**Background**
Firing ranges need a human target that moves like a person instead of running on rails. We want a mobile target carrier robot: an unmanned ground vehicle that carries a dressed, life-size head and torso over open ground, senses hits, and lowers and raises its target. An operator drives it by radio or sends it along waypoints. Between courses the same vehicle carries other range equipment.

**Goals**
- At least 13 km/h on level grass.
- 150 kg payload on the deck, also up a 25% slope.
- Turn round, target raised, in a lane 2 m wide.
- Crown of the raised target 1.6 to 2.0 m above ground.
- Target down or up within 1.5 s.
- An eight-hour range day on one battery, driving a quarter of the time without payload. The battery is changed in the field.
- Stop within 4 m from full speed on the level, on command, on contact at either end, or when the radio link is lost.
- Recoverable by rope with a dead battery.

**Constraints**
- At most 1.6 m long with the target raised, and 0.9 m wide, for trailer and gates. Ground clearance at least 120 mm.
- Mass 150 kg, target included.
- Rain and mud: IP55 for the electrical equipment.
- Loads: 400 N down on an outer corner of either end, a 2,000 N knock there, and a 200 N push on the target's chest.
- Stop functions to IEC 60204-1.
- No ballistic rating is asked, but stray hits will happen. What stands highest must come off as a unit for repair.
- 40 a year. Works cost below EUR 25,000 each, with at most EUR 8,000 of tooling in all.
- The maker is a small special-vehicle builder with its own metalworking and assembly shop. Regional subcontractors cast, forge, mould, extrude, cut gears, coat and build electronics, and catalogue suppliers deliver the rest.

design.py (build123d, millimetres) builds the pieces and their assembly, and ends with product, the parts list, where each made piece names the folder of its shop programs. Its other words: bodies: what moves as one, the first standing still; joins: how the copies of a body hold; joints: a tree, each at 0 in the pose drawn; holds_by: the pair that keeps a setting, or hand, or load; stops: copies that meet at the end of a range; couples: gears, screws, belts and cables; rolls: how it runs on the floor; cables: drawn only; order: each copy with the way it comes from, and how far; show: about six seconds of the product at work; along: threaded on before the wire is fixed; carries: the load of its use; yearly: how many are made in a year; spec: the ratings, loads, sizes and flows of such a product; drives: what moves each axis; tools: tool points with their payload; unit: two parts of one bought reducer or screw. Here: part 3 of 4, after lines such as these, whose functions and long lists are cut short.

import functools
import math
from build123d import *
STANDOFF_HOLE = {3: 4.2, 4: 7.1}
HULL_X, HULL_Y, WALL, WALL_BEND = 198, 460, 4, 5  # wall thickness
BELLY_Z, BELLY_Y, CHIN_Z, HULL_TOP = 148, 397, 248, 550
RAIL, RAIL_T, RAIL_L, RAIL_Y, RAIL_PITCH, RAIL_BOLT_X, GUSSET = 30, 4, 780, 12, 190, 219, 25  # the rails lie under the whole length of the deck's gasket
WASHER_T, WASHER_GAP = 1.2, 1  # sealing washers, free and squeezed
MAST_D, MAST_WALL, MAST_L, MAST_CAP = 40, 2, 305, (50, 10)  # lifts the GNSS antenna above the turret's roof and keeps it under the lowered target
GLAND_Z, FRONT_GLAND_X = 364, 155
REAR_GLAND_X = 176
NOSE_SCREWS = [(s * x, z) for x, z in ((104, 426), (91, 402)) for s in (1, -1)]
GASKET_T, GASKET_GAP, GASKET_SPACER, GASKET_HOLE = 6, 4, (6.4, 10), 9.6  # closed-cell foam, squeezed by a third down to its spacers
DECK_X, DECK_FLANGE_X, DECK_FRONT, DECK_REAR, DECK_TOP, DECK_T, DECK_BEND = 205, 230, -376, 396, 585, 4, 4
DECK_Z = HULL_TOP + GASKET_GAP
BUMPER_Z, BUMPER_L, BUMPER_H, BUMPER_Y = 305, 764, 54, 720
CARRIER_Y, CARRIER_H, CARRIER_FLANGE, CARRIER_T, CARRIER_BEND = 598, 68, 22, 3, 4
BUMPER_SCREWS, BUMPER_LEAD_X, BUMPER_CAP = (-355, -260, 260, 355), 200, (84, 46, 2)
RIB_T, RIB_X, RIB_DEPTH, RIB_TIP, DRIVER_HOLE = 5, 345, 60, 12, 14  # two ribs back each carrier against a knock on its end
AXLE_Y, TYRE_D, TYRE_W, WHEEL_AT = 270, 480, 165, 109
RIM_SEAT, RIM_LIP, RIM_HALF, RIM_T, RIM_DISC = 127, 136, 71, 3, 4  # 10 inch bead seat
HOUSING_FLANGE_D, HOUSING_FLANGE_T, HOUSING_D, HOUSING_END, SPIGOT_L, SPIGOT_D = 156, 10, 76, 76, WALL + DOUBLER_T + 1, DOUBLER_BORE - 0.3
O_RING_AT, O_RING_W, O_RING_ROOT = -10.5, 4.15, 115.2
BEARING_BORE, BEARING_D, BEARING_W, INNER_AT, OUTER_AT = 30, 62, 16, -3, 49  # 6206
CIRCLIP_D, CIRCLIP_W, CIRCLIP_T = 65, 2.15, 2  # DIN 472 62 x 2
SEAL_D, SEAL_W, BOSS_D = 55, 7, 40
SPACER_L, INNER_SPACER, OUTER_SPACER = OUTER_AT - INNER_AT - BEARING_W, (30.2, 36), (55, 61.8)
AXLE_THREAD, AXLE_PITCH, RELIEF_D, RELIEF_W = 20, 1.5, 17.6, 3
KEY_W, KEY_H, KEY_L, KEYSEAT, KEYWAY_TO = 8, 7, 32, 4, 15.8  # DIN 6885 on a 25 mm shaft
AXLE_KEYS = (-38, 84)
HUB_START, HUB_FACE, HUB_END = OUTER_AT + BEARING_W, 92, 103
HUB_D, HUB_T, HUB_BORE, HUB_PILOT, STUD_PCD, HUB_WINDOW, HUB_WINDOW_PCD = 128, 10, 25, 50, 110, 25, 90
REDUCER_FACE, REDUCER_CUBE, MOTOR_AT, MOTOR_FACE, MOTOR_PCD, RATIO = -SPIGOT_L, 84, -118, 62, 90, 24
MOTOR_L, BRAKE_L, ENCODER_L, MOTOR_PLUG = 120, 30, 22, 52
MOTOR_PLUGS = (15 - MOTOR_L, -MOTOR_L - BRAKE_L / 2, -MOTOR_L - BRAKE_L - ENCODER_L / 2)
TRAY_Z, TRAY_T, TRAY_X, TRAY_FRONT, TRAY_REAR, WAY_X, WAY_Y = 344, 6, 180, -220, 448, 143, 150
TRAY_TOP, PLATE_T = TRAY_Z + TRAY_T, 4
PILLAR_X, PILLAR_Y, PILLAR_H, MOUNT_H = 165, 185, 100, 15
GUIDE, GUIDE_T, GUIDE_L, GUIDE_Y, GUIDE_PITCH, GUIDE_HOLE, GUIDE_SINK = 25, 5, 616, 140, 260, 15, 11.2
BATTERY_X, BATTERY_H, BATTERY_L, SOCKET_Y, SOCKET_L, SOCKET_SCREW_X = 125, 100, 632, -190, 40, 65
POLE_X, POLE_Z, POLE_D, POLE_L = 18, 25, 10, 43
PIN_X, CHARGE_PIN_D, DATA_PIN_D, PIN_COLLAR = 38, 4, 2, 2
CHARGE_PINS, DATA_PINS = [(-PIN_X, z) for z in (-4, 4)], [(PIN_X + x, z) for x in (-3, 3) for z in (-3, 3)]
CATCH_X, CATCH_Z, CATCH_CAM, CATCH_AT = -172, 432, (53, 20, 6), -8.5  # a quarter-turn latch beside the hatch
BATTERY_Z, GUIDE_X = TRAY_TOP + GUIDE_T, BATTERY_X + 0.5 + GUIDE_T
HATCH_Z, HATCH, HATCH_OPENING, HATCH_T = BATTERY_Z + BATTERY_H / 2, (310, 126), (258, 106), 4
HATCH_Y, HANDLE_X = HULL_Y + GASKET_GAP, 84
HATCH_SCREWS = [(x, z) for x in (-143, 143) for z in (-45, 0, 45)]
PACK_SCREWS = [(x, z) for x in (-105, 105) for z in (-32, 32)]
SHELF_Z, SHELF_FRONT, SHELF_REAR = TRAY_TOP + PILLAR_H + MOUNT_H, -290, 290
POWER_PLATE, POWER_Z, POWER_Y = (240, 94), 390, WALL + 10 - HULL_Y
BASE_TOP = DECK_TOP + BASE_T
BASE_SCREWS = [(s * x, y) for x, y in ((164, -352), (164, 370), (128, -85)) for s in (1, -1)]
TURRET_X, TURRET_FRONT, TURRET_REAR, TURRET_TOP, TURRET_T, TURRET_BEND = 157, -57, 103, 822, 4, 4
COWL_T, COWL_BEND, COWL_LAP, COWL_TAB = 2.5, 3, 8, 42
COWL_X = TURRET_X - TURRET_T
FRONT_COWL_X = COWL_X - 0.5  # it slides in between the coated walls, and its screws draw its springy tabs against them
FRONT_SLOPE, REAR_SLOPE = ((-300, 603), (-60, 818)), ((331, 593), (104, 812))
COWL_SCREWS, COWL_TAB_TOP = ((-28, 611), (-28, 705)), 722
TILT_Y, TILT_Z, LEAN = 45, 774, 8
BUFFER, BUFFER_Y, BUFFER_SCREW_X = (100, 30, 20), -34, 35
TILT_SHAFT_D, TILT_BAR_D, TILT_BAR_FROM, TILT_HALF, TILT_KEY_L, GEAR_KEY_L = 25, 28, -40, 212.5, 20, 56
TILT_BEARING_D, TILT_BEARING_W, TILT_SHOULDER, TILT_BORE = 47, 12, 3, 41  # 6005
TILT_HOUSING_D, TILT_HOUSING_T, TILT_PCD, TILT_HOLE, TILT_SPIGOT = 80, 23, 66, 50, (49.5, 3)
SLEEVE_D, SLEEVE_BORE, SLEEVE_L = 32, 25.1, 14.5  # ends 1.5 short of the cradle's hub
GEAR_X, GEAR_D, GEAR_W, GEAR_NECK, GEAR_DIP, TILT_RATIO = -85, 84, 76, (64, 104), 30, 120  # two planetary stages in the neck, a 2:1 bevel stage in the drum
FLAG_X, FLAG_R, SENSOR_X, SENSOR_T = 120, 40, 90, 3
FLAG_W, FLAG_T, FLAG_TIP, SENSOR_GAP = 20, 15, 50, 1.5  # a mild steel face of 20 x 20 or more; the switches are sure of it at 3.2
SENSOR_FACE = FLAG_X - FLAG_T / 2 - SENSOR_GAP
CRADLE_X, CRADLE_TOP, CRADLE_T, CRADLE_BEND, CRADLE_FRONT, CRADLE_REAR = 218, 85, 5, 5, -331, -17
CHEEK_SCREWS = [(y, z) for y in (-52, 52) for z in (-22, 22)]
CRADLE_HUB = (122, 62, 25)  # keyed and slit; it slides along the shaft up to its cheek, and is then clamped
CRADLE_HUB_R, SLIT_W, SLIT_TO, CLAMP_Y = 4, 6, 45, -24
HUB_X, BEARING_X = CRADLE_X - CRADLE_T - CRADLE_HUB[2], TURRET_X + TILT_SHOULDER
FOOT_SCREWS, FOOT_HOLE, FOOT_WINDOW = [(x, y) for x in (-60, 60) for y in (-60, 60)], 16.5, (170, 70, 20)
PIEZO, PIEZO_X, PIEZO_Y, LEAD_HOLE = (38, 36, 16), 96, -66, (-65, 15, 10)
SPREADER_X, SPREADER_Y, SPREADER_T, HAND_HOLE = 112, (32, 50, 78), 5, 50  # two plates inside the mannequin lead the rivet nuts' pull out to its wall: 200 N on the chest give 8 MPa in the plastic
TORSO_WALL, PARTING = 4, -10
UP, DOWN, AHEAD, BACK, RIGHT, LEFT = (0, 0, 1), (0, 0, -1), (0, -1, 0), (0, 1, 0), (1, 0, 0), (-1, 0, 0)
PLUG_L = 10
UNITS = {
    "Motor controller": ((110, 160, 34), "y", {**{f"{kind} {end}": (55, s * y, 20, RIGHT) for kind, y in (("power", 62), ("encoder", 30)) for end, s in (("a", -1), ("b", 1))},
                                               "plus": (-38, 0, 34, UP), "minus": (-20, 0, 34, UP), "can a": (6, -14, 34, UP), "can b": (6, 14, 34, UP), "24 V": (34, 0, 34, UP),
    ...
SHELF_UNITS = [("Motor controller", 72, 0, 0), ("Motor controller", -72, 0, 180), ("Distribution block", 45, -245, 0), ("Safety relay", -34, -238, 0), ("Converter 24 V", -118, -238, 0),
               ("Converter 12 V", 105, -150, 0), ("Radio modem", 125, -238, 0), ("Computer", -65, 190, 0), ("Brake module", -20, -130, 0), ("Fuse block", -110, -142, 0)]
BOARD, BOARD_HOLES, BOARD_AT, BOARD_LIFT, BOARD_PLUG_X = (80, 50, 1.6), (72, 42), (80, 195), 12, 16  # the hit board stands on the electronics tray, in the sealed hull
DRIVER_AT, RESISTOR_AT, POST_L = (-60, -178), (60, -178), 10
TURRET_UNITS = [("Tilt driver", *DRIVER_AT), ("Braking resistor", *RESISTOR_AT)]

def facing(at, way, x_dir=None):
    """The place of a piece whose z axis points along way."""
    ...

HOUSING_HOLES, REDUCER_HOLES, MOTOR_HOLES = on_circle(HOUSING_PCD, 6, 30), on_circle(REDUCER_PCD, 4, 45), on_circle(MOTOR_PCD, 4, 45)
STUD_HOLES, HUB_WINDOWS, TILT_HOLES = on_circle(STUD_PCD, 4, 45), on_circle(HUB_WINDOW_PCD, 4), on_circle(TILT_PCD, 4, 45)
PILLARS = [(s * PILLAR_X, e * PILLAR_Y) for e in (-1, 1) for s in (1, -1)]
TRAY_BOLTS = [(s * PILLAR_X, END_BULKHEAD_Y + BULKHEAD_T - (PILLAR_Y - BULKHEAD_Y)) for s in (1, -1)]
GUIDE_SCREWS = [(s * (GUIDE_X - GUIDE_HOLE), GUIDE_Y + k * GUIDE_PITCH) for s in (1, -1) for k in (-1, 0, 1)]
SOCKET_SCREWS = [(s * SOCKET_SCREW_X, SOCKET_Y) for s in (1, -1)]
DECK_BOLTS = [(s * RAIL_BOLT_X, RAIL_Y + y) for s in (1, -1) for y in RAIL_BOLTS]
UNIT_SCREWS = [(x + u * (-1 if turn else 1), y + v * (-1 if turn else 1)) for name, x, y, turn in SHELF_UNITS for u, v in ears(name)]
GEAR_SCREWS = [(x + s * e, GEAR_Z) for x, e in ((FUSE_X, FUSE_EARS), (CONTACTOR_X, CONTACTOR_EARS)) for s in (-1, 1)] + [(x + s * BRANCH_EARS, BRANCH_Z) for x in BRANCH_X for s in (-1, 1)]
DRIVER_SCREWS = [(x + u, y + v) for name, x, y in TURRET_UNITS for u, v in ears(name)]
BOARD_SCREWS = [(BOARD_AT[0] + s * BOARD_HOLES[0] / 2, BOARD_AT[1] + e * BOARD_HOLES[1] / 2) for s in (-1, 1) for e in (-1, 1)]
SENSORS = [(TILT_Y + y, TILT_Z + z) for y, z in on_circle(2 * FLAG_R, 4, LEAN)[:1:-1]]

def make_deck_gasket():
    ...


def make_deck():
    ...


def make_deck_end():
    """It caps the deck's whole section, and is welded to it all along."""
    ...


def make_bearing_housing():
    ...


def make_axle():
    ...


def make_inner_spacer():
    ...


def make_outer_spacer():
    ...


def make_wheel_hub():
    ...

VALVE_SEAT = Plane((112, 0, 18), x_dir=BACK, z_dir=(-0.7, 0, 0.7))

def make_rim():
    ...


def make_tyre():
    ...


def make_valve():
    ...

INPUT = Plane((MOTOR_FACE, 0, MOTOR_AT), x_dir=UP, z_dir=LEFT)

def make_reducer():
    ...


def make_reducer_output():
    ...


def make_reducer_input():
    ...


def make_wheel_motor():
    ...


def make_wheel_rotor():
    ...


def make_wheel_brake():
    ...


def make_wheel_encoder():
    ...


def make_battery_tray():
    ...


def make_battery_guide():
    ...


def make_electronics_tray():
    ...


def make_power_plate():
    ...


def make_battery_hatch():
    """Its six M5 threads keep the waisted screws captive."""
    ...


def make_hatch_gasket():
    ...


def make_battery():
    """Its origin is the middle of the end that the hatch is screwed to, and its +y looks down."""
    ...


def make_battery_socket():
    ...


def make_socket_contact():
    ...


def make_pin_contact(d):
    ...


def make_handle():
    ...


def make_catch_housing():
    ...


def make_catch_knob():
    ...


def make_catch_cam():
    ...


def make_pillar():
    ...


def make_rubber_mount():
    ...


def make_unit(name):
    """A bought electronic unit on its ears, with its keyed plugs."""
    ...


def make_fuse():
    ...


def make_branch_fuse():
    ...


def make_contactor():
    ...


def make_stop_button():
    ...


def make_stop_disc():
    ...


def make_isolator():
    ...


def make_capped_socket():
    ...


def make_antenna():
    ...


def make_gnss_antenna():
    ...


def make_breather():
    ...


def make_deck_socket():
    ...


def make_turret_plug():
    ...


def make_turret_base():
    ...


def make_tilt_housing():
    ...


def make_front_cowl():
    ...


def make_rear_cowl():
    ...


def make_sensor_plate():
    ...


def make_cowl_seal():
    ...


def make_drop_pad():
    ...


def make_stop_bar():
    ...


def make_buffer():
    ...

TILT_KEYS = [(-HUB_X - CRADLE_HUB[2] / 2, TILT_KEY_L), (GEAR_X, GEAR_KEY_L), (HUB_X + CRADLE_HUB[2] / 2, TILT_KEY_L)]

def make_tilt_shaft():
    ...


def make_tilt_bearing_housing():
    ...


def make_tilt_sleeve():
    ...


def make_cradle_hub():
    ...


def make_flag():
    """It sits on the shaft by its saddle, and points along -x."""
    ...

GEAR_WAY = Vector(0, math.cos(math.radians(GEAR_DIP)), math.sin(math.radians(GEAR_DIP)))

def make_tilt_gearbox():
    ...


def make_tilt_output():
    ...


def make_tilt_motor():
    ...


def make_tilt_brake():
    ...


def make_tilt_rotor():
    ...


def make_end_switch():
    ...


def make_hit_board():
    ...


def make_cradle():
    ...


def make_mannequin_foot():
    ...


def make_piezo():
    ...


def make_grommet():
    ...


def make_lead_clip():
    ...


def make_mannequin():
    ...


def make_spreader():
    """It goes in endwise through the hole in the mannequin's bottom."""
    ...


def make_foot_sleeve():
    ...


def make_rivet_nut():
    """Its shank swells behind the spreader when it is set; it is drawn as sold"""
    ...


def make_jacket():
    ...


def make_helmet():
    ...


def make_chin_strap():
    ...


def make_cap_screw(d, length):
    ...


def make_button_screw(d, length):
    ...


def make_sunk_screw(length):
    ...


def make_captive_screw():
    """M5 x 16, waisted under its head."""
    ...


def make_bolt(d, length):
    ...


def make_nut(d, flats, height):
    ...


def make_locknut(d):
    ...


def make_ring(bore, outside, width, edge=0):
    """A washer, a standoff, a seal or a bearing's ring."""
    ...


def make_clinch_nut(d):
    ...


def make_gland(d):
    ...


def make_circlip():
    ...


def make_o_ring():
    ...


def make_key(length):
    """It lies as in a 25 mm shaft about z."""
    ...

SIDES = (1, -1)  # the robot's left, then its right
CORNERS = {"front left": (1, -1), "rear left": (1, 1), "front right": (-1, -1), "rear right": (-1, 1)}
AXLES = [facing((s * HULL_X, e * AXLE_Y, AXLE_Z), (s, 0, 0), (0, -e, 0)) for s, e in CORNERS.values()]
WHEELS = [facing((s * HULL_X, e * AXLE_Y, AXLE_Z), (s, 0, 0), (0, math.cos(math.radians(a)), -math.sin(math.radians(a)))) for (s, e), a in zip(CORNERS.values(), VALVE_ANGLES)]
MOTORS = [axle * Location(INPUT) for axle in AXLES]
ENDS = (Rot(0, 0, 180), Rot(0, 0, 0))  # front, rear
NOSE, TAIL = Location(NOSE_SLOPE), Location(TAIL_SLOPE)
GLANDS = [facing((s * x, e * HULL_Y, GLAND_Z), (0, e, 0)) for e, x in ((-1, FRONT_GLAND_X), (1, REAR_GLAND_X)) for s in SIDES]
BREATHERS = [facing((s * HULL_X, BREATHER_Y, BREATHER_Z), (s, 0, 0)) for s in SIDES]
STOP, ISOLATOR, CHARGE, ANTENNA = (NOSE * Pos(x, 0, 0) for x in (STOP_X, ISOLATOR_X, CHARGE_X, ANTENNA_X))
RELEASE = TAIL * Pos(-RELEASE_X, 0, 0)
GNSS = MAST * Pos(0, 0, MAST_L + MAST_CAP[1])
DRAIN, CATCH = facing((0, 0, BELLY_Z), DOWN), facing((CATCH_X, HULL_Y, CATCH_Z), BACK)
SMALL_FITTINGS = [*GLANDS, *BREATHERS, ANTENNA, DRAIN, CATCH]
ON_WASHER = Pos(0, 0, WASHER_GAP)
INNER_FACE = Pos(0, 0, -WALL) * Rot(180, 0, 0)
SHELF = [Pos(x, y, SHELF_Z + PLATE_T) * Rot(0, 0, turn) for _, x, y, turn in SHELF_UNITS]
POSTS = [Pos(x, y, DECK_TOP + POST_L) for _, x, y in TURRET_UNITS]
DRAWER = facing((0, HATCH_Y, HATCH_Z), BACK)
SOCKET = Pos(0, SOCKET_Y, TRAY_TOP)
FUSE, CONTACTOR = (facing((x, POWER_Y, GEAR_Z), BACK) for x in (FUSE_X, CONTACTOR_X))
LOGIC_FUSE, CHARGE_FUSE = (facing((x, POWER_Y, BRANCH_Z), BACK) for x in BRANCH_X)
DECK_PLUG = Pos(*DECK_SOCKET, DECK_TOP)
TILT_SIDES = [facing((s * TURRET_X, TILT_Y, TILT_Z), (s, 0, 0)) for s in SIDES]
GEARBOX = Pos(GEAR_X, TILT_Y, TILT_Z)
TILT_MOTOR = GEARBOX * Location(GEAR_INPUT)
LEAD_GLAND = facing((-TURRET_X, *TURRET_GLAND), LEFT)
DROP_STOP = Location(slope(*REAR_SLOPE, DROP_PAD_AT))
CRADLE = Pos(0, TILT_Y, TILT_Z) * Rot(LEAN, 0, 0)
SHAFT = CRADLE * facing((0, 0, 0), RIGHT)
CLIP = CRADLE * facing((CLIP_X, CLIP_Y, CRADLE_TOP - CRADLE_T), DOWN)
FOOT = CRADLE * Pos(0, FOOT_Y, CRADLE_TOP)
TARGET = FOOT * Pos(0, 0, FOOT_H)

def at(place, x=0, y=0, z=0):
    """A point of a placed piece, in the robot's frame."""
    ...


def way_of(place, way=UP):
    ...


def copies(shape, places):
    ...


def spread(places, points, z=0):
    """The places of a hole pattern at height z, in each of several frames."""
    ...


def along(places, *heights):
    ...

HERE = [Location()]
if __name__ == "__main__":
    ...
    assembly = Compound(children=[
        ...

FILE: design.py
        *copies(make_cap_screw(6, 16), [end * facing((x, CARRIER_Y, BUMPER_Z), AHEAD) for end in ENDS for x in BUMPER_SCREWS]),  # Bumper screw
        STOP * ON_WASHER * make_stop_disc(),  # Stop disc-1
        STOP * ON_WASHER * make_stop_button(),  # Stop button-1
        ISOLATOR * Pos(0, 0, -WASHER_GAP) * make_isolator(),  # Isolator-1
        CHARGE * ON_WASHER * make_capped_socket(),  # Charge socket-1
        RELEASE * ON_WASHER * make_capped_socket(),  # Release socket-1
        ANTENNA * ON_WASHER * make_antenna(),  # Radio antenna-1
        GNSS * ON_WASHER * make_gnss_antenna(),  # GNSS antenna-1
        *copies(make_ring(22, 28, WASHER_T), [STOP, CHARGE, ISOLATOR * INNER_FACE, DECK_PLUG, RELEASE]),  # Panel washer
        *copies(make_nut(22, 27, 5), [STOP * INNER_FACE, CHARGE * INNER_FACE, ISOLATOR, DECK_PLUG * facing((0, 0, -DECK_T), DOWN), RELEASE * INNER_FACE]),  # Panel nut
        *copies(make_gland(16), along(GLANDS, WASHER_GAP)),  # Gland
        *copies(make_breather(), along(BREATHERS, WASHER_GAP)),  # Breather
        DRAIN * ON_WASHER * make_breather(),  # Drain-1
        CATCH * make_catch_housing(),  # Catch housing-1
        CATCH * make_catch_knob(),  # Catch knob-1
        CATCH * make_catch_cam(),  # Catch cam-1
        CATCH * facing((0, 0, CATCH_AT - CATCH_CAM[2]), DOWN) * make_button_screw(5, 10),  # Catch screw-1
        *copies(make_ring(16, 20, WASHER_T), [*SMALL_FITTINGS, GNSS]),  # Gland washer
        *copies(make_nut(16, 21, 3), [place * INNER_FACE for place in SMALL_FITTINGS]),  # Gland nut
        Pos(0, POWER_Y - PLATE_T, POWER_Z) * make_power_plate(),  # Power plate-1
        *copies(make_ring(4, STANDOFF_HOLE[4], POST_L), [facing((x, POWER_Y, z), AHEAD) for x, z in NOSE_SCREWS]),  # Plate standoff
        *copies(make_button_screw(4, 12), [facing((x, -HULL_Y, z), AHEAD) for x, z in NOSE_SCREWS]),  # Nose screw
        FUSE * make_fuse(),  # Fuse-1
        CONTACTOR * make_contactor(),  # Contactor-1
        *copies(make_branch_fuse(), [LOGIC_FUSE, CHARGE_FUSE]),  # Branch fuse
        *copies(make_cap_screw(4, 8), [facing((x, POWER_Y + 3, z), BACK) for x, z in GEAR_SCREWS]),  # Switchgear screw
        *copies(make_bearing_housing(), AXLES),  # Bearing housing
        *copies(make_ring(40.4, BEARING_D, BEARING_W, 0.6), along(AXLES, INNER_AT, OUTER_AT)),  # Wheel bearing outer
        *copies(make_ring(BEARING_BORE, 40.3, BEARING_W, 0.6), along(AXLES, INNER_AT, OUTER_AT)),  # Wheel bearing inner
        *copies(make_outer_spacer(), along(AXLES, INNER_AT + BEARING_W)),  # Outer spacer
        *copies(make_inner_spacer(), along(AXLES, INNER_AT + BEARING_W)),  # Inner spacer
        *copies(make_circlip(), along(AXLES, INNER_AT - CIRCLIP_T)),  # Circlip
        *copies(make_ring(BOSS_D, SEAL_D, SEAL_W, 0.5), along(AXLES, HOUSING_END - SEAL_W - 1)),  # Hub seal
        *copies(make_o_ring(), along(AXLES, O_RING_AT)),  # O-ring
        *copies(make_axle(), WHEELS),  # Axle
        *copies(make_key(KEY_L), along(WHEELS, *AXLE_KEYS)),  # Axle key
        *copies(make_cap_screw(8, 25), spread(AXLES, HOUSING_HOLES, HOUSING_FLANGE_T)),  # Housing screw
        *copies(make_cap_screw(8, 40), spread(AXLES, REDUCER_HOLES, HOUSING_FLANGE_T)),  # Reducer screw
        *copies(make_reducer(), AXLES),  # Reducer
        *copies(make_reducer_output(), WHEELS),  # Reducer output
        *copies(make_reducer_input(), MOTORS),  # Reducer input
        *copies(make_wheel_motor(), MOTORS),  # Wheel motor
        *copies(make_wheel_rotor(), MOTORS),  # Wheel rotor
        *copies(make_wheel_brake(), MOTORS),  # Wheel brake
        *copies(make_wheel_encoder(), MOTORS),  # Wheel encoder
        *copies(make_cap_screw(6, 20), [motor * facing((x, y, -8), DOWN) for motor in MOTORS for x, y in MOTOR_HOLES]),  # Motor screw
        *copies(make_wheel_hub(), WHEELS),  # Wheel hub
        *copies(make_cap_screw(10, 30), [wheel * facing((x, y, HUB_FACE - HUB_T), DOWN) for wheel in WHEELS for x, y in STUD_HOLES]),  # Wheel stud
        *copies(make_ring(21, 37, 3), along(WHEELS, HUB_END)),  # Axle washer
        *copies(make_locknut(AXLE_THREAD), along(WHEELS, HUB_END + 3)),  # Axle nut
        *copies(make_rim(), along(WHEELS, WHEEL_AT)),  # Rim
        *copies(make_tyre(), [facing(at(wheel, z=WHEEL_AT), RIGHT) for wheel in WHEELS]),  # Tyre
        *copies(make_valve(), [rim * Location(VALVE_SEAT) for rim in along(WHEELS, WHEEL_AT)]),  # Valve
        *copies(make_locknut(10), spread(WHEELS, STUD_HOLES, HUB_FACE + RIM_DISC)),  # Wheel nut
        Pos(0, 0, TRAY_Z) * make_battery_tray(),  # Battery tray-1
        *copies(make_cap_screw(6, 16), spread(HERE, TRAY_BOLTS, TRAY_TOP)),  # Tray bolt
        *copies(make_battery_guide(), [Pos(s * GUIDE_X, GUIDE_Y, TRAY_TOP) * Rot(0, 0, 90 + 90 * s) for s in SIDES]),  # Battery guide
        *copies(make_sunk_screw(10), spread(HERE, GUIDE_SCREWS, BATTERY_Z)),  # Guide screw
        SOCKET * make_battery_socket(),  # Battery socket-1
        *copies(make_socket_contact(), [SOCKET * facing((s * POLE_X, -SOCKET_L / 2, POLE_Z), BACK) for s in SIDES]),  # Socket contact
        *copies(make_pin_contact(CHARGE_PIN_D), [SOCKET * facing((x, -SOCKET_L / 2, POLE_Z + z), BACK) for x, z in CHARGE_PINS]),  # Charge contact
        *copies(make_pin_contact(DATA_PIN_D), [SOCKET * facing((x, -SOCKET_L / 2, POLE_Z + z), BACK) for x, z in DATA_PINS]),  # Data contact
        *copies(make_cap_screw(5, 10), spread(HERE, SOCKET_SCREWS, TRAY_TOP + 5)),  # Socket screw
        *copies(make_pillar(), spread(HERE, PILLARS, TRAY_TOP)),  # Pillar
        *copies(make_rubber_mount(), spread(HERE, PILLARS, SHELF_Z - MOUNT_H)),  # Rubber mount
        Pos(0, 0, SHELF_Z) * make_electronics_tray(),  # Electronics tray-1
        *copies(make_cap_screw(6, 10), spread(HERE, PILLARS, SHELF_Z + PLATE_T)),  # Tray screw
        *copies(make_unit("Motor controller"), SHELF[:2]),  # Motor controller
        SHELF[2] * make_unit("Distribution block"),  # Distribution block-1
        SHELF[3] * make_unit("Safety relay"),  # Safety relay-1
        SHELF[4] * make_unit("Converter 24 V"),  # Converter 24 V-1
        SHELF[5] * make_unit("Converter 12 V"),  # Converter 12 V-1
        SHELF[6] * make_unit("Radio modem"),  # Radio modem-1
        SHELF[7] * make_unit("Computer"),  # Computer-1
        SHELF[8] * make_unit("Brake module"),  # Brake module-1
        SHELF[9] * make_unit("Fuse block"),  # Fuse block-1
        *copies(make_cap_screw(4, 8), spread(HERE, UNIT_SCREWS, SHELF_Z + PLATE_T + 3)),  # Unit screw
        *copies(make_ring(3, STANDOFF_HOLE[3], BOARD_LIFT), spread(HERE, BOARD_SCREWS, SHELF_Z)),  # Board standoff
        Pos(*BOARD_AT, SHELF_Z + BOARD_LIFT) * make_hit_board(),  # Hit board-1
        *copies(make_cap_screw(3, 8), spread(HERE, BOARD_SCREWS, SHELF_Z + BOARD_LIFT + BOARD[2])),  # Board screw
        DRAWER * make_battery(),  # Battery-1

        DRAWER * make_battery_hatch(),  # Battery hatch-1
        DRAWER * Pos(0, 0, -GASKET_GAP) * make_hatch_gasket(),  # Hatch gasket-1
        DRAWER * Pos(0, 0, HATCH_T) * make_handle(),  # Handle-1
        *copies(make_cap_screw(6, 16), spread([DRAWER], PACK_SCREWS, HATCH_T)),  # Pack screw
        *copies(make_cap_screw(6, 25), spread([DRAWER], [(-HANDLE_X, 0), (HANDLE_X, 0)], HATCH_T + 10)),  # Handle screw
        *copies(make_captive_screw(), spread([DRAWER], HATCH_SCREWS, HATCH_T)),  # Hatch screw
        Pos(0, 0, HULL_TOP) * make_deck_gasket(),  # Deck gasket-1
        *copies(make_ring(*GASKET_SPACER, GASKET_GAP), spread(HERE, DECK_BOLTS, HULL_TOP) + spread([DRAWER], HATCH_SCREWS, -GASKET_GAP)),  # Gasket spacer
        Location() * make_deck(),  # Deck-1
        *copies(make_deck_end(), [Pos(0, DECK_FRONT + DECK_T, 0), Pos(0, DECK_REAR, 0)]),  # Deck end
        *copies(make_bolt(6, 25), spread(HERE, DECK_BOLTS, DECK_Z + DECK_T)),  # Deck bolt
        *copies(make_locknut(6), [facing((x, y, HULL_TOP - RAIL_T), DOWN) for x, y in DECK_BOLTS]),  # Rail nut
        *copies(make_clinch_nut(6), [facing((x, y, DECK_TOP - DECK_T), DOWN) for x, y in BASE_SCREWS]),  # Deck nut
        DECK_PLUG * ON_WASHER * make_deck_socket(),  # Deck socket-1
        DECK_PLUG * ON_WASHER * make_turret_plug(),  # Turret plug-1
        Pos(0, 0, DECK_TOP) * make_turret_base(),  # Turret base-1
        *copies(make_cap_screw(6, 16), spread(HERE, BASE_SCREWS, BASE_TOP)),  # Base screw
        Location() * make_tilt_housing(),  # Tilt housing-1
        Location() * make_rear_cowl(),  # Rear cowl-1
        Location() * make_front_cowl(),  # Front cowl-1
        *copies(make_clinch_nut(5), [facing((s * (FRONT_COWL_X - COWL_T), y, z), (-s, 0, 0)) for s in SIDES for y, z in COWL_SCREWS]),  # Cowl nut
        *copies(make_button_screw(5, 10), [facing((s * TURRET_X, y, z), (s, 0, 0)) for s in SIDES for y, z in COWL_SCREWS]),  # Cowl screw
        Pos(0, FRONT_SLOPE[0][0] - 1, BASE_TOP) * make_cowl_seal(),  # Cowl seal-1
        Pos(0, BUFFER_Y, TURRET_TOP) * make_buffer(),  # Buffer-1
        *copies(make_cap_screw(5, 16), spread(HERE, [(s * BUFFER_SCREW_X, BUFFER_Y) for s in SIDES], TURRET_TOP + 5)),  # Buffer screw
        DROP_STOP * make_drop_pad(),  # Drop pad-1
        *copies(make_stop_bar(), [Pos(0, BUFFER_Y, TURRET_TOP - TURRET_T), DROP_STOP * Pos(0, 0, -COWL_T)]),  # Stop bar
        Pos(SENSOR_X, 0, 0) * make_sensor_plate(),  # Sensor plate-1
        *copies(make_end_switch(), [facing((SENSOR_FACE, y, z), RIGHT) for y, z in SENSORS]),  # End switch
        *copies(make_nut(12, 18, 6), [facing((x, y, z), way) for x, way in ((SENSOR_X, LEFT), (SENSOR_X + SENSOR_T, RIGHT)) for y, z in SENSORS]),  # Switch nut
        LEAD_GLAND * make_gland(12),  # Lead gland-1
        LEAD_GLAND * INNER_FACE * make_nut(12, 17, 4),  # Lead gland nut-1
        POSTS[0] * make_unit("Tilt driver"),  # Tilt driver-1
        POSTS[1] * make_unit("Braking resistor"),  # Braking resistor-1
        *copies(make_ring(4, STANDOFF_HOLE[4], POST_L), spread(HERE, DRIVER_SCREWS, DECK_TOP)),  # Driver standoff
        *copies(make_cap_screw(4, 8), spread(HERE, DRIVER_SCREWS, DECK_TOP + POST_L + 3)),  # Driver screw
        GEARBOX * make_tilt_gearbox(),  # Tilt gearbox-1
        SHAFT * Pos(0, 0, GEAR_X) * make_tilt_output(),  # Tilt output-1
        TILT_MOTOR * make_tilt_motor(),  # Tilt motor-1
        TILT_MOTOR * make_tilt_rotor(),  # Tilt rotor-1
        TILT_MOTOR * make_tilt_brake(),  # Tilt brake-1
        *copies(make_tilt_bearing_housing(), TILT_SIDES),  # Tilt bearing housing
        *copies(make_ring(32.4, TILT_BEARING_D, TILT_BEARING_W, 0.4), along(TILT_SIDES, TILT_SHOULDER)),  # Tilt bearing outer
        *copies(make_ring(TILT_SHAFT_D, 32, TILT_BEARING_W, 0.4), along(TILT_SIDES, TILT_SHOULDER)),  # Tilt bearing inner
        *copies(make_ring(SLEEVE_D, TILT_BEARING_D, SEAL_W, 0.5), along(TILT_SIDES, TILT_HOUSING_T - SEAL_W)),  # Tilt seal
        *copies(make_tilt_sleeve(), along(TILT_SIDES, TILT_SHOULDER + TILT_BEARING_W)),  # Tilt sleeve
        *copies(make_cap_screw(6, 40), spread(TILT_SIDES, TILT_HOLES, TILT_HOUSING_T)),  # Tilt screw
        *copies(make_locknut(6), [place * INNER_FACE for place in spread(TILT_SIDES[:1], TILT_HOLES)]),  # Tilt nut
        SHAFT * make_tilt_shaft(),  # Tilt shaft-1
        SHAFT * Pos(0, 0, GEAR_X) * make_key(GEAR_KEY_L),  # Gear key-1
        *copies(make_key(TILT_KEY_L), along([SHAFT], TILT_KEYS[2][0], TILT_KEYS[0][0])),  # Hub key
        SHAFT * Pos(0, 0, FLAG_X) * make_flag(),  # Flag-1
        SHAFT * facing((-FLAG_TIP, 0, FLAG_X), LEFT, BACK) * make_bolt(8, 60),  # Flag bolt-1
        *copies(make_cradle_hub(), along([SHAFT], HUB_X, -HUB_X - CRADLE_HUB[2])),  # Cradle hub
        *copies(make_cap_screw(10, 55), [SHAFT * facing((CRADLE_HUB[1] / 2, CLAMP_Y, z), RIGHT) for z, _ in TILT_KEYS[::-2]]),  # Clamp screw
        CRADLE * make_cradle(),  # Cradle-1
        *copies(make_button_screw(6, 20), [CRADLE * facing((s * CRADLE_X, y, z), (s, 0, 0)) for s in SIDES for y, z in CHEEK_SCREWS]),  # Cheek screw
        FOOT * Pos(PIEZO_X, PIEZO_Y, 0) * make_piezo(),  # Hit sensor-1
        FOOT * facing((PIEZO_X, PIEZO_Y, -CRADLE_T), DOWN) * make_button_screw(5, 12),  # Sensor screw-1
        FOOT * Pos(*LEAD_HOLE[:2]) * make_grommet(),  # Grommet-1
        CLIP * make_lead_clip(),  # Lead clip-1
        CLIP * Pos(0, 0, 1) * make_button_screw(4, 6),  # Clip screw-1
        FOOT * make_mannequin_foot(),  # Mannequin foot-1
        *copies(make_foot_sleeve(), spread([FOOT], FOOT_SCREWS)),  # Foot sleeve
        *copies(make_button_screw(8, 50), [FOOT * facing((x, y, -CRADLE_T), DOWN) for x, y in FOOT_SCREWS]),  # Foot screw
        TARGET * make_mannequin(),  # Mannequin-1
        *copies(make_spreader(), [TARGET * Pos(0, 0, TORSO_WALL) * end for end in ENDS]),  # Spreader
        *copies(make_rivet_nut(), spread([TARGET], FOOT_SCREWS)),  # Rivet nut
        TARGET * make_jacket(),  # Jacket-1
        TARGET * make_helmet(),  # Helmet-1
        TARGET * make_chin_strap(),  # Chin strap-1
    ])


# The product

GREY, BLACK, ALUMINIUM, STEEL, ZINC = "#8d8f92 paint", "black plastic", "aluminium", "stainless steel", "zinc steel"
SHEET, BAR, MILD = "aluminium 5052-H32", "aluminium 6061-T6", "mild steel S235"
REDUCER = "right-angle bevel planetary gearbox 24:1, 150 N m, hollow shaft 25"
MOTOR = "brushless motor 48 V 1.35 kW 4000 rpm with 24 V 4 N m spring brake, Hall sensors and encoder"
TILT_DRIVE = "bevel planetary gearbox 120:1, 120 N m, hollow shaft 25, on a brushless motor 24 V 200 W with 1 N m spring brake and encoder, IP65"
WHEEL = "wheel: tubeless tyre 165/70-10 on a 10 x 5 rim, 4 x 110"
BATTERY_SOCKET = "blind-mate battery socket 80 V with floating contacts: 2 x 250 A, 2 x 30 A for charging and 4 for data"
LATCH = "quarter-turn latch M16 with wing knob and detents, IP65"
HELMET_SET = "combat helmet with net and chin strap"


def made(name, material, finish, threads=None, **more):
    return {name: {"folder": name.lower().replace(" ", "_"), "material": material, "finish": finish, **({"threads": threads} if threads else {}), **more}}


def bought(name, what, finish=STEEL, grams=None, threads=None, **more):
    return {name: {"bought": what, "finish": finish, **({"grams": grams} if grams else {}), **({"threads": threads} if threads else {}), **more}}


def thread(d, z0, z1, points=((0, 0),), pitch=None, male=False, place=Location()):
    pitch = pitch or {4: 0.7, 5: 0.8, 6: 1, 8: 1.25, 10: 1.5}.get(d, 1.5)
    return [{"male": male, "d": d, "pitch": pitch, "from": list(at(place, x, y, z0)), "to": list(at(place, x, y, z1))} for x, y in points]


def of(name, *numbers):
    return [f"{name}-{n}" for n in numbers or (1,)]


def every(name, count, k=0):
    """The k-th set of count copies."""
    return of(name, *range(k * count + 1, (k + 1) * count + 1))


def one(k, *names):
    return [f"{name}-{k + 1}" for name in names]


def put(names, way=None, travel=60, **more):
    return {"put": [names] if isinstance(names, str) else names, **({"from": list(way), "travel": travel} if way else {}), **more}


def move(names, *path):
    return put(names, path=[[round(v, 2) for v in step] for step in path])


def group(name, *steps):
    return {"group": name, "steps": list(steps)}


def against(way):
    return [-v for v in way]


def cartridge_steps(k):
    out, key = way_of(AXLES[k]), way_of(WHEELS[k], RIGHT)
    inward = against(out)
    rings = lambda n: of("Wheel bearing outer", 2 * k + n) + of("Wheel bearing inner", 2 * k + n)
    return [group(f"axle {k + 1}", put(one(k, "Axle")), put(of("Axle key", 2 * k + 1), key, 30)),
            group(f"cartridge {k + 1}", put(one(k, "Bearing housing")), put(rings(2), inward, 100), put(one(k, "Outer spacer", "Inner spacer"), inward, 100), put(rings(1), inward, 60),
                  put(one(k, "Circlip"), inward, 40), put(one(k, "Hub seal"), out, 40), put(one(k, "O-ring"), inward, 30), put(f"@axle {k + 1}", inward, 170), move(of("Axle key", 2 * k + 2), Vector(key) * (KEYSEAT + 0.2), Vector(out) * 80)),
            put(f"@cartridge {k + 1}", out, 120), put(every("Housing screw", 6, k), out, 140)]


def drive_steps(k):
    out, tail = way_of(AXLES[k]), way_of(MOTORS[k], DOWN)
    return [group(f"gearmotor {k + 1}", put(one(k, "Reducer", "Reducer output", "Reducer input")), put(one(k, "Wheel motor", "Wheel rotor", "Wheel brake", "Wheel encoder"), tail, 60), put(every("Motor screw", 4, k), tail, 180)),
            move(f"@gearmotor {k + 1}", Vector(out) * -52, (0, 0, 420)), put(every("Reducer screw", 4, k), out, 150)]


def wheel_steps(k):
    out = way_of(AXLES[k])
    return [group(f"hub {k + 1}", put(one(k, "Wheel hub")), put(every("Wheel stud", 4, k), against(out), 60)), put(f"@hub {k + 1}", out, 90), put(one(k, "Axle washer"), out, 60), put(one(k, "Axle nut"), out, 60),
            put(one(k, "Rim", "Tyre", "Valve"), out, 200), put(every("Wheel nut", 4, k), out, 120)]


def side_steps(k):
    out = (SIDES[k], 0, 0)
    return [group(f"side {k + 1}", put(one(k, "Hull side")), put(every("Axle doubler", 2, k), against(out)), put(one(k, "Side rail"), out), put(every("Rail gusset", 3, k), out)), put(f"@side {k + 1}", out)]


def bumper_steps(k):
    out = way_of(ENDS[k], BACK)
    frame = [put(every(name, 2, k), against(out)) for name in ("Bumper arm", "Bumper rib", "Arm foot")]
    return [group(f"bumper {k + 1}", put(one(k, "Bumper carrier")), *frame, put(every("Tow eye", 2, k), UP)), put(f"@bumper {k + 1}", out),
            put(every("Arm screw", 4, k), out, 180), put(one(k, "Safety bumper"), out), put(every("Bumper screw", 4, k), against(out), 90)]


def fitting_steps(place, nut, *names):
    """A fitting goes in from outside, after its washer, and its nut comes down through the open hull."""
    inward = Vector(way_of(place, DOWN))
    aside = Vector(0, -math.copysign(1, place.position.Y), 0) * 60
    return [*[put(name, way_of(place)) for name in names], move(nut, inward * 55, aside, (0, 0, DECK_TOP + 60 - place.position.Z))]


def tilt_side_steps(k):
    out = (SIDES[k], 0, 0)
    nuts = [] if k else [move(every("Tilt nut", 4), (-20, 0, 0), (0, -200, 0))]  # the other side's screws go into the gearbox
    return [group(f"tilt bearing {k + 1}", put(one(k, "Tilt bearing housing")), put(one(k, "Tilt bearing outer", "Tilt bearing inner"), out), put(one(k, "Tilt seal"), out)), put(f"@tilt bearing {k + 1}", out, 90),
            put(every("Tilt screw", 4, k), out, 100), *nuts, put(one(k, "Tilt sleeve"), out), put(one(k, "Hub key"), CRADLE_UP, 80), put(one(k, "Cradle hub"), out)]


def spreader_step(k):
    """It is passed in endwise, and laid down."""
    place, lift = TARGET * ENDS[k], 60
    across = at(place, lift - SPREADER_X - TORSO_WALL - SPREADER_T / 2, -(SPREADER_Y[0] + SPREADER_Y[2]) / 2) - at(place)
    return {**move(one(k, "Spreader"), across, Vector(CRADLE_UP) * -320), "turn": {"at": list(at(place, SPREADER_X, 0, lift)), "axis": way_of(place, BACK), "angle": 90}}


def bends(d, points, on="frame"):
    """The way of a cable through corner points, each rounded to four diameters, and the thickest to 32."""
    points = [Vector(p) for p in points]
    ways = [(b - a).normalized() for a, b in zip(points, points[1:])]
    through = [(points[0], ways[0])]
    for p, a, b in zip(points[1:], ways, ways[1:]):
        lead = min(4 * d, 32) * math.tan(math.radians(a.get_angle(b)) / 2)
        through += [(p - a * lead, a), (p + b * lead, b)]
    through.append((points[-1], ways[-1]))
    kept = [(p, w) for k, (p, w) in enumerate(through) if k == 0 or (p - through[k - 1][0]).length > 0.5]
    return [[on, [round(v, 1) for v in p], [round(v, 3) for v in w]] for p, w in kept]


def cable(d, colour, *points):
    return {"d": d, "finish": f"{colour} rubber", "through": bends(d, points)}


def plug(k, name):
    """The end of a plug on the k-th unit of the electronics tray and the turret."""
    unit, place = (SHELF_UNITS + TURRET_UNITS)[k][0], (SHELF + POSTS)[k]
    *point, way = UNITS[unit][2][name]
    return at(place, *(Vector(*point) + Vector(way) * PLUG_L))


def where(point, x=None, y=None, z=None):
    """A point, with some of its coordinates changed."""
    return Vector(*(old if new is None else new for old, new in zip(point, (x, y, z))))


def over(d, colour, a, b, z, *via):
    """From one upright plug to another, in a lane at height z."""
    return cable(d, colour, a, where(a, z=z), *[(x, y, z) for x, y in via], where(b, z=z), b)


def motor_cables(k):
    corner, (s, e) = list(CORNERS.items())[k]
    power, brake, encoder = (at(MOTORS[k], MOTOR_PLUG, 0, z) for z in MOTOR_PLUGS)
    for kind, d, colour, b in (("power", 10, "orange", power), ("encoder", 5, "green", encoder)):
        a = plug(SIDES.index(s), f"{kind} {'a' if s * e < 0 else 'b'}")
        yield cable(d, colour, a, where(a, x=s * 174), where(b, x=s * 174), b)
    a, lane, z = plug(BRAKES, corner), s * 186, 520
    via = [(lane, -110, z)] if e < 0 else [(lane, -88, z), (lane, brake.Y, z)]
    yield cable(4, "grey", a, where(a, z=z), *via, where(brake, x=lane), brake)


def bumper_cable(s, e, name, z):
    lead, gland = Vector(s * BUMPER_LEAD_X, e * (CARRIER_Y - 5), BUMPER_Z), Vector(s * (FRONT_GLAND_X if e < 0 else REAR_GLAND_X), e * (HULL_Y + 45), GLAND_Z)
    end = plug(RELAY, name)
    inside = [where(gland, y=-308), where(gland, y=-308, z=z)] if e < 0 else [where(gland, y=400), (s * 186, 400, z), (s * 186, -110, z)]
    return cable(5, "white" if s < 0 and e < 0 else "black", lead, where(lead, y=e * (CARRIER_Y - RIB_DEPTH)), gland, *inside, where(end, z=z), end)


def to_deck(d, colour, a, z, dx, dy, low, *via):
    """From an upright plug, over the units and up into the deck's socket."""
    end = at(DECK_PLUG, dx, dy, -15)
    return cable(d, colour, a, where(a, z=z), *[(x, y, z) for x, y in via], (*via[-1], low), where(end, z=low), end)


def from_board(d, colour, x, b, z, *via):
    """Out of a plug at x on the hit board's edge, and in a lane at height z to an upright plug."""
    a, out = BOARD_EDGE + Vector(x, -4, 0), BOARD_EDGE + Vector(x, 35, 0)
    return cable(d, colour, a, out, where(out, z=z), *[(u, v, z) for u, v in via], where(b, z=z), b)


LEFT_DRIVE, RIGHT_DRIVE, BLOCK, RELAY, SUPPLY_24, SUPPLY_12, RADIO, COMPUTER, BRAKES, FUSES_24, TILT_DRIVER, RESISTOR = range(12)
CRADLE_UP = way_of(CRADLE)
NOSE_IN = Vector(way_of(NOSE, DOWN))
HATCH_SPACERS = of("Gasket spacer", *range(9, 15))
BOARD_EDGE = Vector(BOARD_AT[0], BOARD_AT[1] + BOARD[1] / 2, SHELF_Z + BOARD_LIFT + 6)

product = {
    "name": "Mobile target carrier",
    "yearly": 40,
    "pieces": {
        **made("Hull side", SHEET, GREY), **made("Hull floor", SHEET, GREY), **made("Hull nose", SHEET, GREY), **made("Hull tail", SHEET, GREY),
        **made("Axle doubler", SHEET, GREY), **made("Bulkhead", SHEET, GREY), **made("Vent baffle", SHEET, GREY), **made("Arm backing", SHEET, GREY),
        **made("Side rail", "aluminium 6063-T6", GREY), **made("Rail gusset", SHEET, GREY), **made("Deck", SHEET, GREY), **made("Deck end", SHEET, GREY),
        **made("Antenna mast", "aluminium 6063-T6", GREY), **made("Mast cap", SHEET, GREY, thread(16, 0, MAST_CAP[1])),
        **made("Deck gasket", "foam", "black foam"), **made("Hatch gasket", "foam", "black foam"),
        **made("Bumper carrier", SHEET, "#b4b6ba paint"), **made("Bumper arm", "aluminium 6063-T6", "#b4b6ba paint"), **made("Arm foot", SHEET, "#b4b6ba paint"),
        **made("Bumper rib", SHEET, "#b4b6ba paint"), **made("Tow eye", SHEET, "#b4b6ba paint"), **made("Flag", MILD, ZINC), **made("Spreader", SHEET, ALUMINIUM),
        **made("Bearing housing", BAR, ALUMINIUM), **made("Axle", "alloy steel 42CrMo4", ZINC), **made("Wheel hub", "steel C45", ZINC),
        **made("Inner spacer", "steel C45", "blackened steel"), **made("Outer spacer", BAR, ALUMINIUM),
        **made("Battery tray", SHEET, ALUMINIUM), **made("Battery guide", "acetal (POM)", "white plastic"), **made("Electronics tray", SHEET, ALUMINIUM),
        **made("Power plate", SHEET, ALUMINIUM), **made("Battery hatch", SHEET, GREY),
        **made("Turret base", MILD, GREY), **made("Tilt housing", MILD, GREY), **made("Front cowl", MILD, GREY), **made("Rear cowl", MILD, GREY), **made("Sensor plate", MILD, GREY),
        **made("Stop bar", MILD, GREY), **made("Cowl seal", "rubber EPDM", "black rubber"), **made("Drop pad", "rubber EPDM", "black rubber"),
        **made("Tilt shaft", "steel C45", ZINC, thread(8, -TILT_BAR_D / 2, TILT_BAR_D / 2, [(0, FLAG_X)], place=Location(Plane.YZ))), **made("Tilt bearing housing", BAR, ALUMINIUM), **made("Tilt sleeve", "stainless steel 304", STEEL), **made("Cradle hub", BAR, ALUMINIUM),
        **made("Cradle", MILD, GREY), **made("Foot sleeve", "aluminium 6063-T6", ALUMINIUM), **made("Mannequin foot", "HDPE", "#dfe2e6 plastic"), **made("Mannequin", "HDPE", "#dfe2e6 plastic"), **made("Hit board", "FR4", "green plastic"),
        **bought("Tyre", WHEEL, "black rubber", 3700, material="rubber NR"), **bought("Rim", WHEEL, ALUMINIUM, 1650, material=BAR), **bought("Valve", WHEEL, "black rubber", 10, material="rubber EPDM"),
        **bought("Reducer", REDUCER, ALUMINIUM, 2200, thread(8, REDUCER_FACE, REDUCER_FACE - 18, REDUCER_HOLES) + thread(6, 0, 16, MOTOR_HOLES, place=Location(INPUT))),
        **bought("Reducer output", REDUCER, "steel", 900), **bought("Reducer input", REDUCER, "steel", 200),
        **bought("Wheel motor", MOTOR, "black paint", 1800), **bought("Wheel rotor", MOTOR, "steel", 950), **bought("Wheel brake", MOTOR, ZINC, 550), **bought("Wheel encoder", MOTOR, BLACK, 80),
        **bought("Wheel bearing outer", "ball bearing 6206-2RS, 30 x 62 x 16", "steel", 140), **bought("Wheel bearing inner", "ball bearing 6206-2RS, 30 x 62 x 16", "steel", 60),
        **bought("Tilt bearing outer", "BEARING 6005", "steel"), **bought("Tilt bearing inner", "BEARING 6005", "steel"),
        **bought("Hub seal", "double-lip shaft seal 40 x 55 x 7", "black rubber", 14, material="rubber NBR"), **bought("Tilt seal", "double-lip shaft seal 32 x 47 x 7", "black rubber", 11, material="rubber NBR"),
        **bought("O-ring", "ORING 115x3", "black rubber", material="rubber NBR"), **bought("Circlip", "circlip DIN 472 62 x 2", "blackened steel", 12, material="spring steel", flexible=True),
        **bought("Axle key", "parallel key DIN 6885 A 8 x 7 x 32", "steel", 13), **bought("Gear key", "parallel key DIN 6885 A 8 x 7 x 56", "steel", 24), **bought("Hub key", "parallel key DIN 6885 A 8 x 7 x 20", "steel", 8),
        **bought("Safety bumper", "pressure-sensitive safety bumper 54 x 120 x 764 on its rail, two channels", "#14171b plastic", 1300, thread(6, 0, -14, [(x, 0) for x in BUMPER_SCREWS], place=Location(Plane.XZ))),
        **bought("Stop button", "emergency stop button 22 mm, two NC contacts, IP65", "#c8231c plastic", 70, thread(22, 1, -16, male=True)),
        **bought("Stop disc", "legend disc for a 22 mm stop button", "#e3c81c plastic", 3, material="PVC"),
        **bought("Isolator", "battery isolator switch 60 V 250 A with key", STEEL, 220, thread(22, -WALL, 16, male=True)),
        **bought("Charge socket", "charging socket 60 V 20 A with cap, IP67", "dark grey plastic", 60, thread(22, 0, -16, male=True)),
        **bought("Release socket", "keyed socket 24 V 10 A with cap, IP67", "dark grey plastic", 60, thread(22, 0, -16, male=True)),
        **bought("Radio antenna", "whip antenna 433 MHz, panel mount", BLACK, 70, thread(16, 0, -12, male=True)),
        **bought("GNSS antenna", "active GNSS antenna, panel mount", BLACK, 70, thread(16, 0, -12, male=True)),
        **bought("Breather", "pressure-equalising breather M16 x 1.5, IP66", "nickel", 25, thread(16, 0, -10, male=True)),
        **bought("Drain", "breather drain M16 x 1.5, IP66", "nickel", 25, thread(16, 0, -10, male=True)),
        **bought("Catch housing", LATCH, BLACK, 20, thread(16, WASHER_GAP, CATCH_AT + 0.1, male=True)), **bought("Catch knob", LATCH, BLACK, 30, thread(5, CATCH_AT + 0.5 - CATCH_CAM[2], CATCH_AT + 14 - CATCH_CAM[2])),
        **bought("Catch cam", "flat cam 53 x 20 x 6 for a quarter-turn latch", ZINC, 50, material=MILD),
        **bought("Gland", "GLAND M16", BLACK), **bought("Lead gland", "GLAND M12", BLACK),
        **bought("Panel nut", "panel nut M22 x 1.5", "nickel", 10, thread(22, 0, 5)), **bought("Gland nut", "gland locknut M16 x 1.5", "nickel", 5, thread(16, 0, 3)),
        **bought("Panel washer", "sealing washer 22 x 28 x 1.2", "black rubber", 0.4, material="rubber NBR"), **bought("Gland washer", "sealing washer 16 x 20 x 1.2", "black rubber", 0.2, material="rubber NBR"),
        **bought("Lead gland nut", "gland locknut M12 x 1.5", "nickel", 4, thread(12, 0, 4)),
        **bought("Gasket spacer", "spacer 6.4 x 10 x 4", STEEL, 1.5), **bought("Vent filter", "filter foam wedge 23 x 33, water-repellent", "black foam", 4, material="foam"),
        **bought("Fuse", "fuse 80 V 200 A in a covered holder", BLACK, 130), **bought("Branch fuse", "fuse 80 V 25 A in a covered holder", BLACK, 35),
        **bought("Contactor", "contactor 48 V 250 A with precharge, coil 24 V", BLACK, 430),
        **bought("Battery", "LiFePO4 battery pack 48 V 40 Ah 160 A with protection board (BMS), thermistor, CAN and a diode-blocked charge port", "#27496d paint", 21000, thread(6, 0, -14, PACK_SCREWS + [(-HANDLE_X, 0), (HANDLE_X, 0)])),
        **bought("Battery socket", BATTERY_SOCKET, "grey plastic", 190), **bought("Socket contact", BATTERY_SOCKET, "brass", 30, material="brass C360"),
        **bought("Charge contact", BATTERY_SOCKET, "brass", 3, material="brass C360"), **bought("Data contact", BATTERY_SOCKET, "brass", 1, material="brass C360"),
        **bought("Handle", "bridge handle, 168 between holes", BLACK, 90), **bought("Hatch screw", "captive socket screw M5 x 16", STEEL, 3, thread(5, -9, -16, male=True), material="stainless steel 304"),
        **bought("Pillar", "hexagon spacer M6 x 100, male and female", ALUMINIUM, 40, thread(6, 0, -16, male=True) + thread(6, PILLAR_H, PILLAR_H - 14)),
        **bought("Rubber mount", "anti-vibration mount 20 x 15, M6 male and female", "black rubber", 18, thread(6, 0, -10, male=True) + thread(6, MOUNT_H, MOUNT_H - 8)),
        **bought("Motor controller", "dual brushless motor controller 48 V 2 x 60 A with safe torque off, quick-stop input, battery current limit and CAN", ALUMINIUM, 750),
        **bought("Distribution block", "power distribution block 80 V 250 A with fused ways, 2 x 80 A, 15 A and 3 A", "dark grey plastic", 240),
        **bought("Safety relay", "two-channel safety relay 24 V for stop button, radio stop and bumpers, with five 6 A safety contacts, three instant and two off-delayed by 1.5 s", "yellow plastic", 240),
        **bought("Brake module", "brake switching module 24 V 4 x 1 A with a hold input, a diode-isolated release input and a diode-isolated 0.3 F buffer that holds one diagonal pair open for 1.5 s", "dark grey plastic", 110),
        **bought("Converter 24 V", "DC-DC converter 48 V to 24 V 500 W", ALUMINIUM, 480), **bought("Converter 12 V", "DC-DC converter 48 V to 12 V 60 W", ALUMINIUM, 130),
        **bought("Fuse block", "covered fuse block 32 V 30 A with five ways, 15 A, 6 A and 3 x 2 A", BLACK, 75),
        **bought("Radio modem", "radio modem 433 MHz 12 V with a safety stop receiver, two contacts", "blue paint", 180),
        **bought("Computer", "fanless navigation computer 12 V 15 W with GNSS receiver, inertial unit, CAN, isolated 24 V inputs and an open-collector output", "black paint", 800),
        **bought("Tilt driver", "brushless motor driver 24 V 20 A with safe torque off, brake output, braking chopper, end switch inputs and CAN, IP65", ALUMINIUM, 200),
        **bought("Braking resistor", "aluminium-housed braking resistor 2.2 ohm 50 W, IP65", ALUMINIUM, 45),
        **bought("Deck socket", "keyed circular socket, 12 poles, 25 A, IP67", "nickel", 45, thread(22, 0, -16, male=True) + thread(22, 4, 16, male=True)),
        **bought("Turret plug", "keyed circular plug, 12 poles, 25 A, IP67", "nickel", 50, thread(22, 6, 16)),
        **bought("Tilt gearbox", TILT_DRIVE, ALUMINIUM, 1900, thread(6, 0, 17, TILT_HOLES, place=Location(Plane.YZ.offset(-COWL_X - GEAR_X)))),
        **bought("Tilt output", TILT_DRIVE, "steel", 750), **bought("Tilt motor", TILT_DRIVE, "black paint", 750), **bought("Tilt rotor", TILT_DRIVE, "steel", 500), **bought("Tilt brake", TILT_DRIVE, ZINC, 280),
        **bought("End switch", "inductive proximity switch M12 24 V, flush, Sn 4 mm", "nickel", 30, thread(12, 0, -42, pitch=1, male=True)),
        **bought("Buffer", "rubber buffer 100 x 30 x 20 on a steel plate", "black rubber", 110),
        **bought("Hit sensor", "potted piezo impact sensor", BLACK, 45, thread(5, 0, 11)), **bought("Grommet", "cable grommet 4 x 10 x 5", "black rubber", 1, material="rubber EPDM"),
        **bought("Lead clip", "screw clip for a 3 mm cable", BLACK, 0.5, material="PA6"), **bought("Rivet nut", "rivet nut M8 for plastics", ZINC, 7, thread(8, 0, 16)),
        **bought("Jacket", "field jacket", "#3b4230 fabric", 1500, material="fabric"),
        **bought("Helmet", HELMET_SET, "#33382a plastic", 1150), **bought("Chin strap", HELMET_SET, "#3a3a2c fabric", 50, material="fabric"),
        **{name: {"bought": size, "finish": STEEL} for size, names in {
            "ISO4762 M3x8": ["Board screw"], "ISO4762 M4x8": ["Switchgear screw", "Unit screw", "Driver screw"], "ISO4762 M5x10": ["Socket screw"], "ISO4762 M5x16": ["Buffer screw"],
            "ISO4762 M6x10": ["Tray screw"], "ISO4762 M6x16": ["Bumper screw", "Pack screw", "Base screw", "Tray bolt"], "ISO4762 M6x20": ["Motor screw"], "ISO4762 M6x25": ["Handle screw"],
            "ISO4762 M6x40": ["Tilt screw"], "ISO4762 M8x25": ["Arm screw", "Housing screw"], "ISO4762 M8x40": ["Reducer screw"], "ISO4762 M10x30": ["Wheel stud"], "ISO4762 M10x55": ["Clamp screw"],
            "ISO7380 M4x6": ["Clip screw"], "ISO7380 M4x12": ["Nose screw"], "ISO7380 M5x10": ["Cowl screw", "Catch screw"], "ISO7380 M5x12": ["Sensor screw"], "ISO7380 M6x20": ["Cheek screw"], "ISO7380 M8x50": ["Foot screw"],
            "ISO10642 M5x10": ["Guide screw"], "ISO4017 M6x25": ["Deck bolt"], "ISO4017 M8x60": ["Flag bolt"], "ISO4035 M12x1": ["Switch nut"],
            "ISO7040 M6": ["Rail nut", "Tilt nut"], "ISO7040 M10": ["Wheel nut"], "ISO10511 M20x1.5": ["Axle nut"], "ISO7089 M20": ["Axle washer"],
            "CLINCH M5": ["Hatch nut", "Cowl nut"], "CLINCH M6": ["Bulkhead nut", "Deck nut"], "STANDOFF M4x10": ["Plate standoff", "Driver standoff"], "STANDOFF M3x12": ["Board standoff"]}.items() for name in names},
    },
    "bodies": {
        "frame": ["Hull floor-1"],
        **{f"{corner} wheel": one(k, "Tyre", "Rim", "Valve", "Wheel hub", "Axle", "Inner spacer", "Axle washer", "Axle nut", "Reducer output")
           + every("Wheel stud", 4, k) + every("Wheel nut", 4, k) + every("Axle key", 2, k) + every("Wheel bearing inner", 2, k) for k, corner in enumerate(CORNERS)},
        **{f"{corner} rotor": one(k, "Wheel rotor", "Reducer input") for k, corner in enumerate(CORNERS)},
        "target": one(0, "Tilt shaft", "Tilt output", "Gear key", "Flag", "Flag bolt", "Cradle", "Hit sensor", "Sensor screw", "Grommet", "Lead clip", "Clip screw", "Mannequin foot", "Mannequin", "Jacket", "Helmet", "Chin strap")
        + [name for piece, count in (("Tilt bearing inner", 2), ("Tilt sleeve", 2), ("Hub key", 2), ("Cradle hub", 2), ("Clamp screw", 2), ("Cheek screw", 8), ("Foot screw", 4), ("Foot sleeve", 4), ("Rivet nut", 4), ("Spreader", 2)) for name in every(piece, count)],
        "tilt rotor": ["Tilt rotor-1"],
        "catch": one(0, "Catch knob", "Catch cam", "Catch screw"),
    },
    # Aluminium seams are TIG welded, steel ones MAG welded.
    # Screws without a locknut are set in sealing threadlocker, and what bolts to the hull's skin is bedded in sealant; neither is listed
    "joins": [
        *[[side, name, "weld"] for side in every("Hull side", 2) for name in one(0, "Hull floor", "Hull nose", "Hull tail", "Vent baffle") + every("Bulkhead", 4)],
        *[["Hull floor-1", name, "weld"] for name in one(0, "Hull nose", "Hull tail") + every("Bulkhead", 2)],
        *[[*one(k, "Hull side"), name, "weld"] for k in range(2) for name in every("Axle doubler", 2, k) + one(k, "Side rail")],
        *[[*one(k, "Axle doubler"), name, "weld"] for k in range(4) for name in of("Bulkhead", 1 + k % 2, 3 + k % 2)],
        ["Hull nose-1", "Bulkhead-3", "weld"], ["Hull tail-1", "Bulkhead-4", "weld"], ["Hull nose-1", "Vent baffle-1", "weld"],
        ["Hull tail-1", "Antenna mast-1", "weld"], ["Antenna mast-1", "Mast cap-1", "weld"], *[["Deck-1", name, "weld"] for name in every("Deck end", 2)],
        *[[*one(k, "Side rail"), name, "weld"] for k in range(2) for name in every("Rail gusset", 3, k)],
        *[[*one(k // 2, "Bumper carrier"), name, "weld"] for k in range(4) for name in one(k, "Bumper arm", "Bumper rib")],
        *[[*one(k, "Bumper arm"), name, "weld"] for k in range(4) for name in one(k, "Arm foot", "Tow eye") + every("Bumper rib", 2, k // 2)],
        *[[name, *one(k, "Arm backing"), "weld"] for k, end in enumerate(one(0, "Hull nose", "Hull tail")) for name in [end, *every("Hull side", 2)]],
        ["Turret base-1", "Tilt housing-1", "weld"], ["Turret base-1", "Rear cowl-1", "weld"], ["Tilt housing-1", "Rear cowl-1", "weld"], ["Tilt housing-1", "Sensor plate-1", "weld"],
        ["Tilt housing-1", "Stop bar-1", "weld"], ["Rear cowl-1", "Stop bar-2", "weld"],
        *[[sheet, name, "press"] for k, sheet in enumerate(of("Bulkhead", 1, 2, 4)) for name in every("Bulkhead nut", 2, k)],
        *[[sheet, name, "press"] for sheet, piece, count in (("Hull tail-1", "Hatch nut", 6), ("Deck-1", "Deck nut", 6), ("Front cowl-1", "Cowl nut", 4), ("Power plate-1", "Plate standoff", 4),
                                                            ("Electronics tray-1", "Board standoff", 4), ("Turret base-1", "Driver standoff", 4))
          for name in every(piece, count)],
        *[[*one(k, "Bearing housing"), name, "press"] for k in range(4) for name in every("Wheel bearing outer", 2, k) + one(k, "Hub seal")],
        *[[*one(k, "Axle"), name, "press"] for k in range(4) for name in every("Wheel bearing inner", 2, k)],
        *[[*one(k, "Bearing housing", "Circlip"), "snap"] for k in range(4)],
        *[[*one(k, "Reducer input", "Wheel rotor"), "press"] for k in range(4)],  # the motor's shaft is keyed, and slides into the reducer by hand
        *[[*one(k, "Tilt bearing housing", name), "press"] for k in range(2) for name in ("Tilt bearing outer", "Tilt seal")],
        *[["Tilt shaft-1", name, "press"] for name in every("Tilt bearing inner", 2)],
        *[["Tilt shaft-1", name, "glue"] for name in every("Tilt sleeve", 2)],  # retaining compound shuts the way under the lip seals
        *[["Tilt shaft-1", name, "clamp"] for name in every("Cradle hub", 2)],
        *[[name, *one(k, "Rivet nut"), "crimp"] for k in range(4) for name in ["Mannequin-1", *one(k % 2, "Spreader")]],
        *[["Battery hatch-1", name, "glue"] for name in ["Hatch gasket-1", *HATCH_SPACERS]],

        ["Cradle-1", "Grommet-1", "snap"], ["Turret base-1", "Cowl seal-1", "glue"], ["Rear cowl-1", "Drop pad-1", "glue"],
        ["Mannequin-1", "Chin strap-1", "tie"],  # the strap is buckled under the chin
    ],
    "joints": [
        *[{"name": f"{corner} wheel", "type": "hinge", "on": "frame", "moves": f"{corner} wheel", "at": list(at(axle, z=INNER_AT + BEARING_W + SPACER_L / 2)), "axis": RIGHT} for corner, axle in zip(CORNERS, AXLES)],
        *[{"name": f"{corner} rotor", "type": "hinge", "on": "frame", "moves": f"{corner} rotor", "at": list(at(motor)), "axis": way_of(motor)} for corner, motor in zip(CORNERS, MOTORS)],
        {"name": "tilt", "type": "hinge", "on": "frame", "moves": "target", "at": [0, TILT_Y, TILT_Z], "axis": LEFT, "range": [0, 90]},
        {"name": "tilt rotor", "type": "hinge", "on": "frame", "moves": "tilt rotor", "at": list(at(TILT_MOTOR)), "axis": list(GEAR_WAY)},
        {"name": "catch", "type": "hinge", "on": "frame", "moves": "catch", "at": list(at(CATCH)), "axis": AHEAD, "range": [0, 90], "holds_by": ["Catch housing-1", "Catch knob-1"]},
    ],
    "stops": [{"joint": "tilt", "at": 0, "between": ["Cradle-1", "Buffer-1"]}, {"joint": "tilt", "at": 90, "between": ["Cradle-1", "Drop pad-1"]}],
    "couples": [
        *[{"follows": f"{corner} rotor", "drive": f"{corner} wheel", "ratio": RATIO, "between": one(k, "Reducer input", "Reducer output"), "unit": True} for k, corner in enumerate(CORNERS)],
        {"follows": "tilt rotor", "drive": "tilt", "ratio": TILT_RATIO, "between": ["Tilt rotor-1", "Tilt output-1"], "unit": True},
    ],
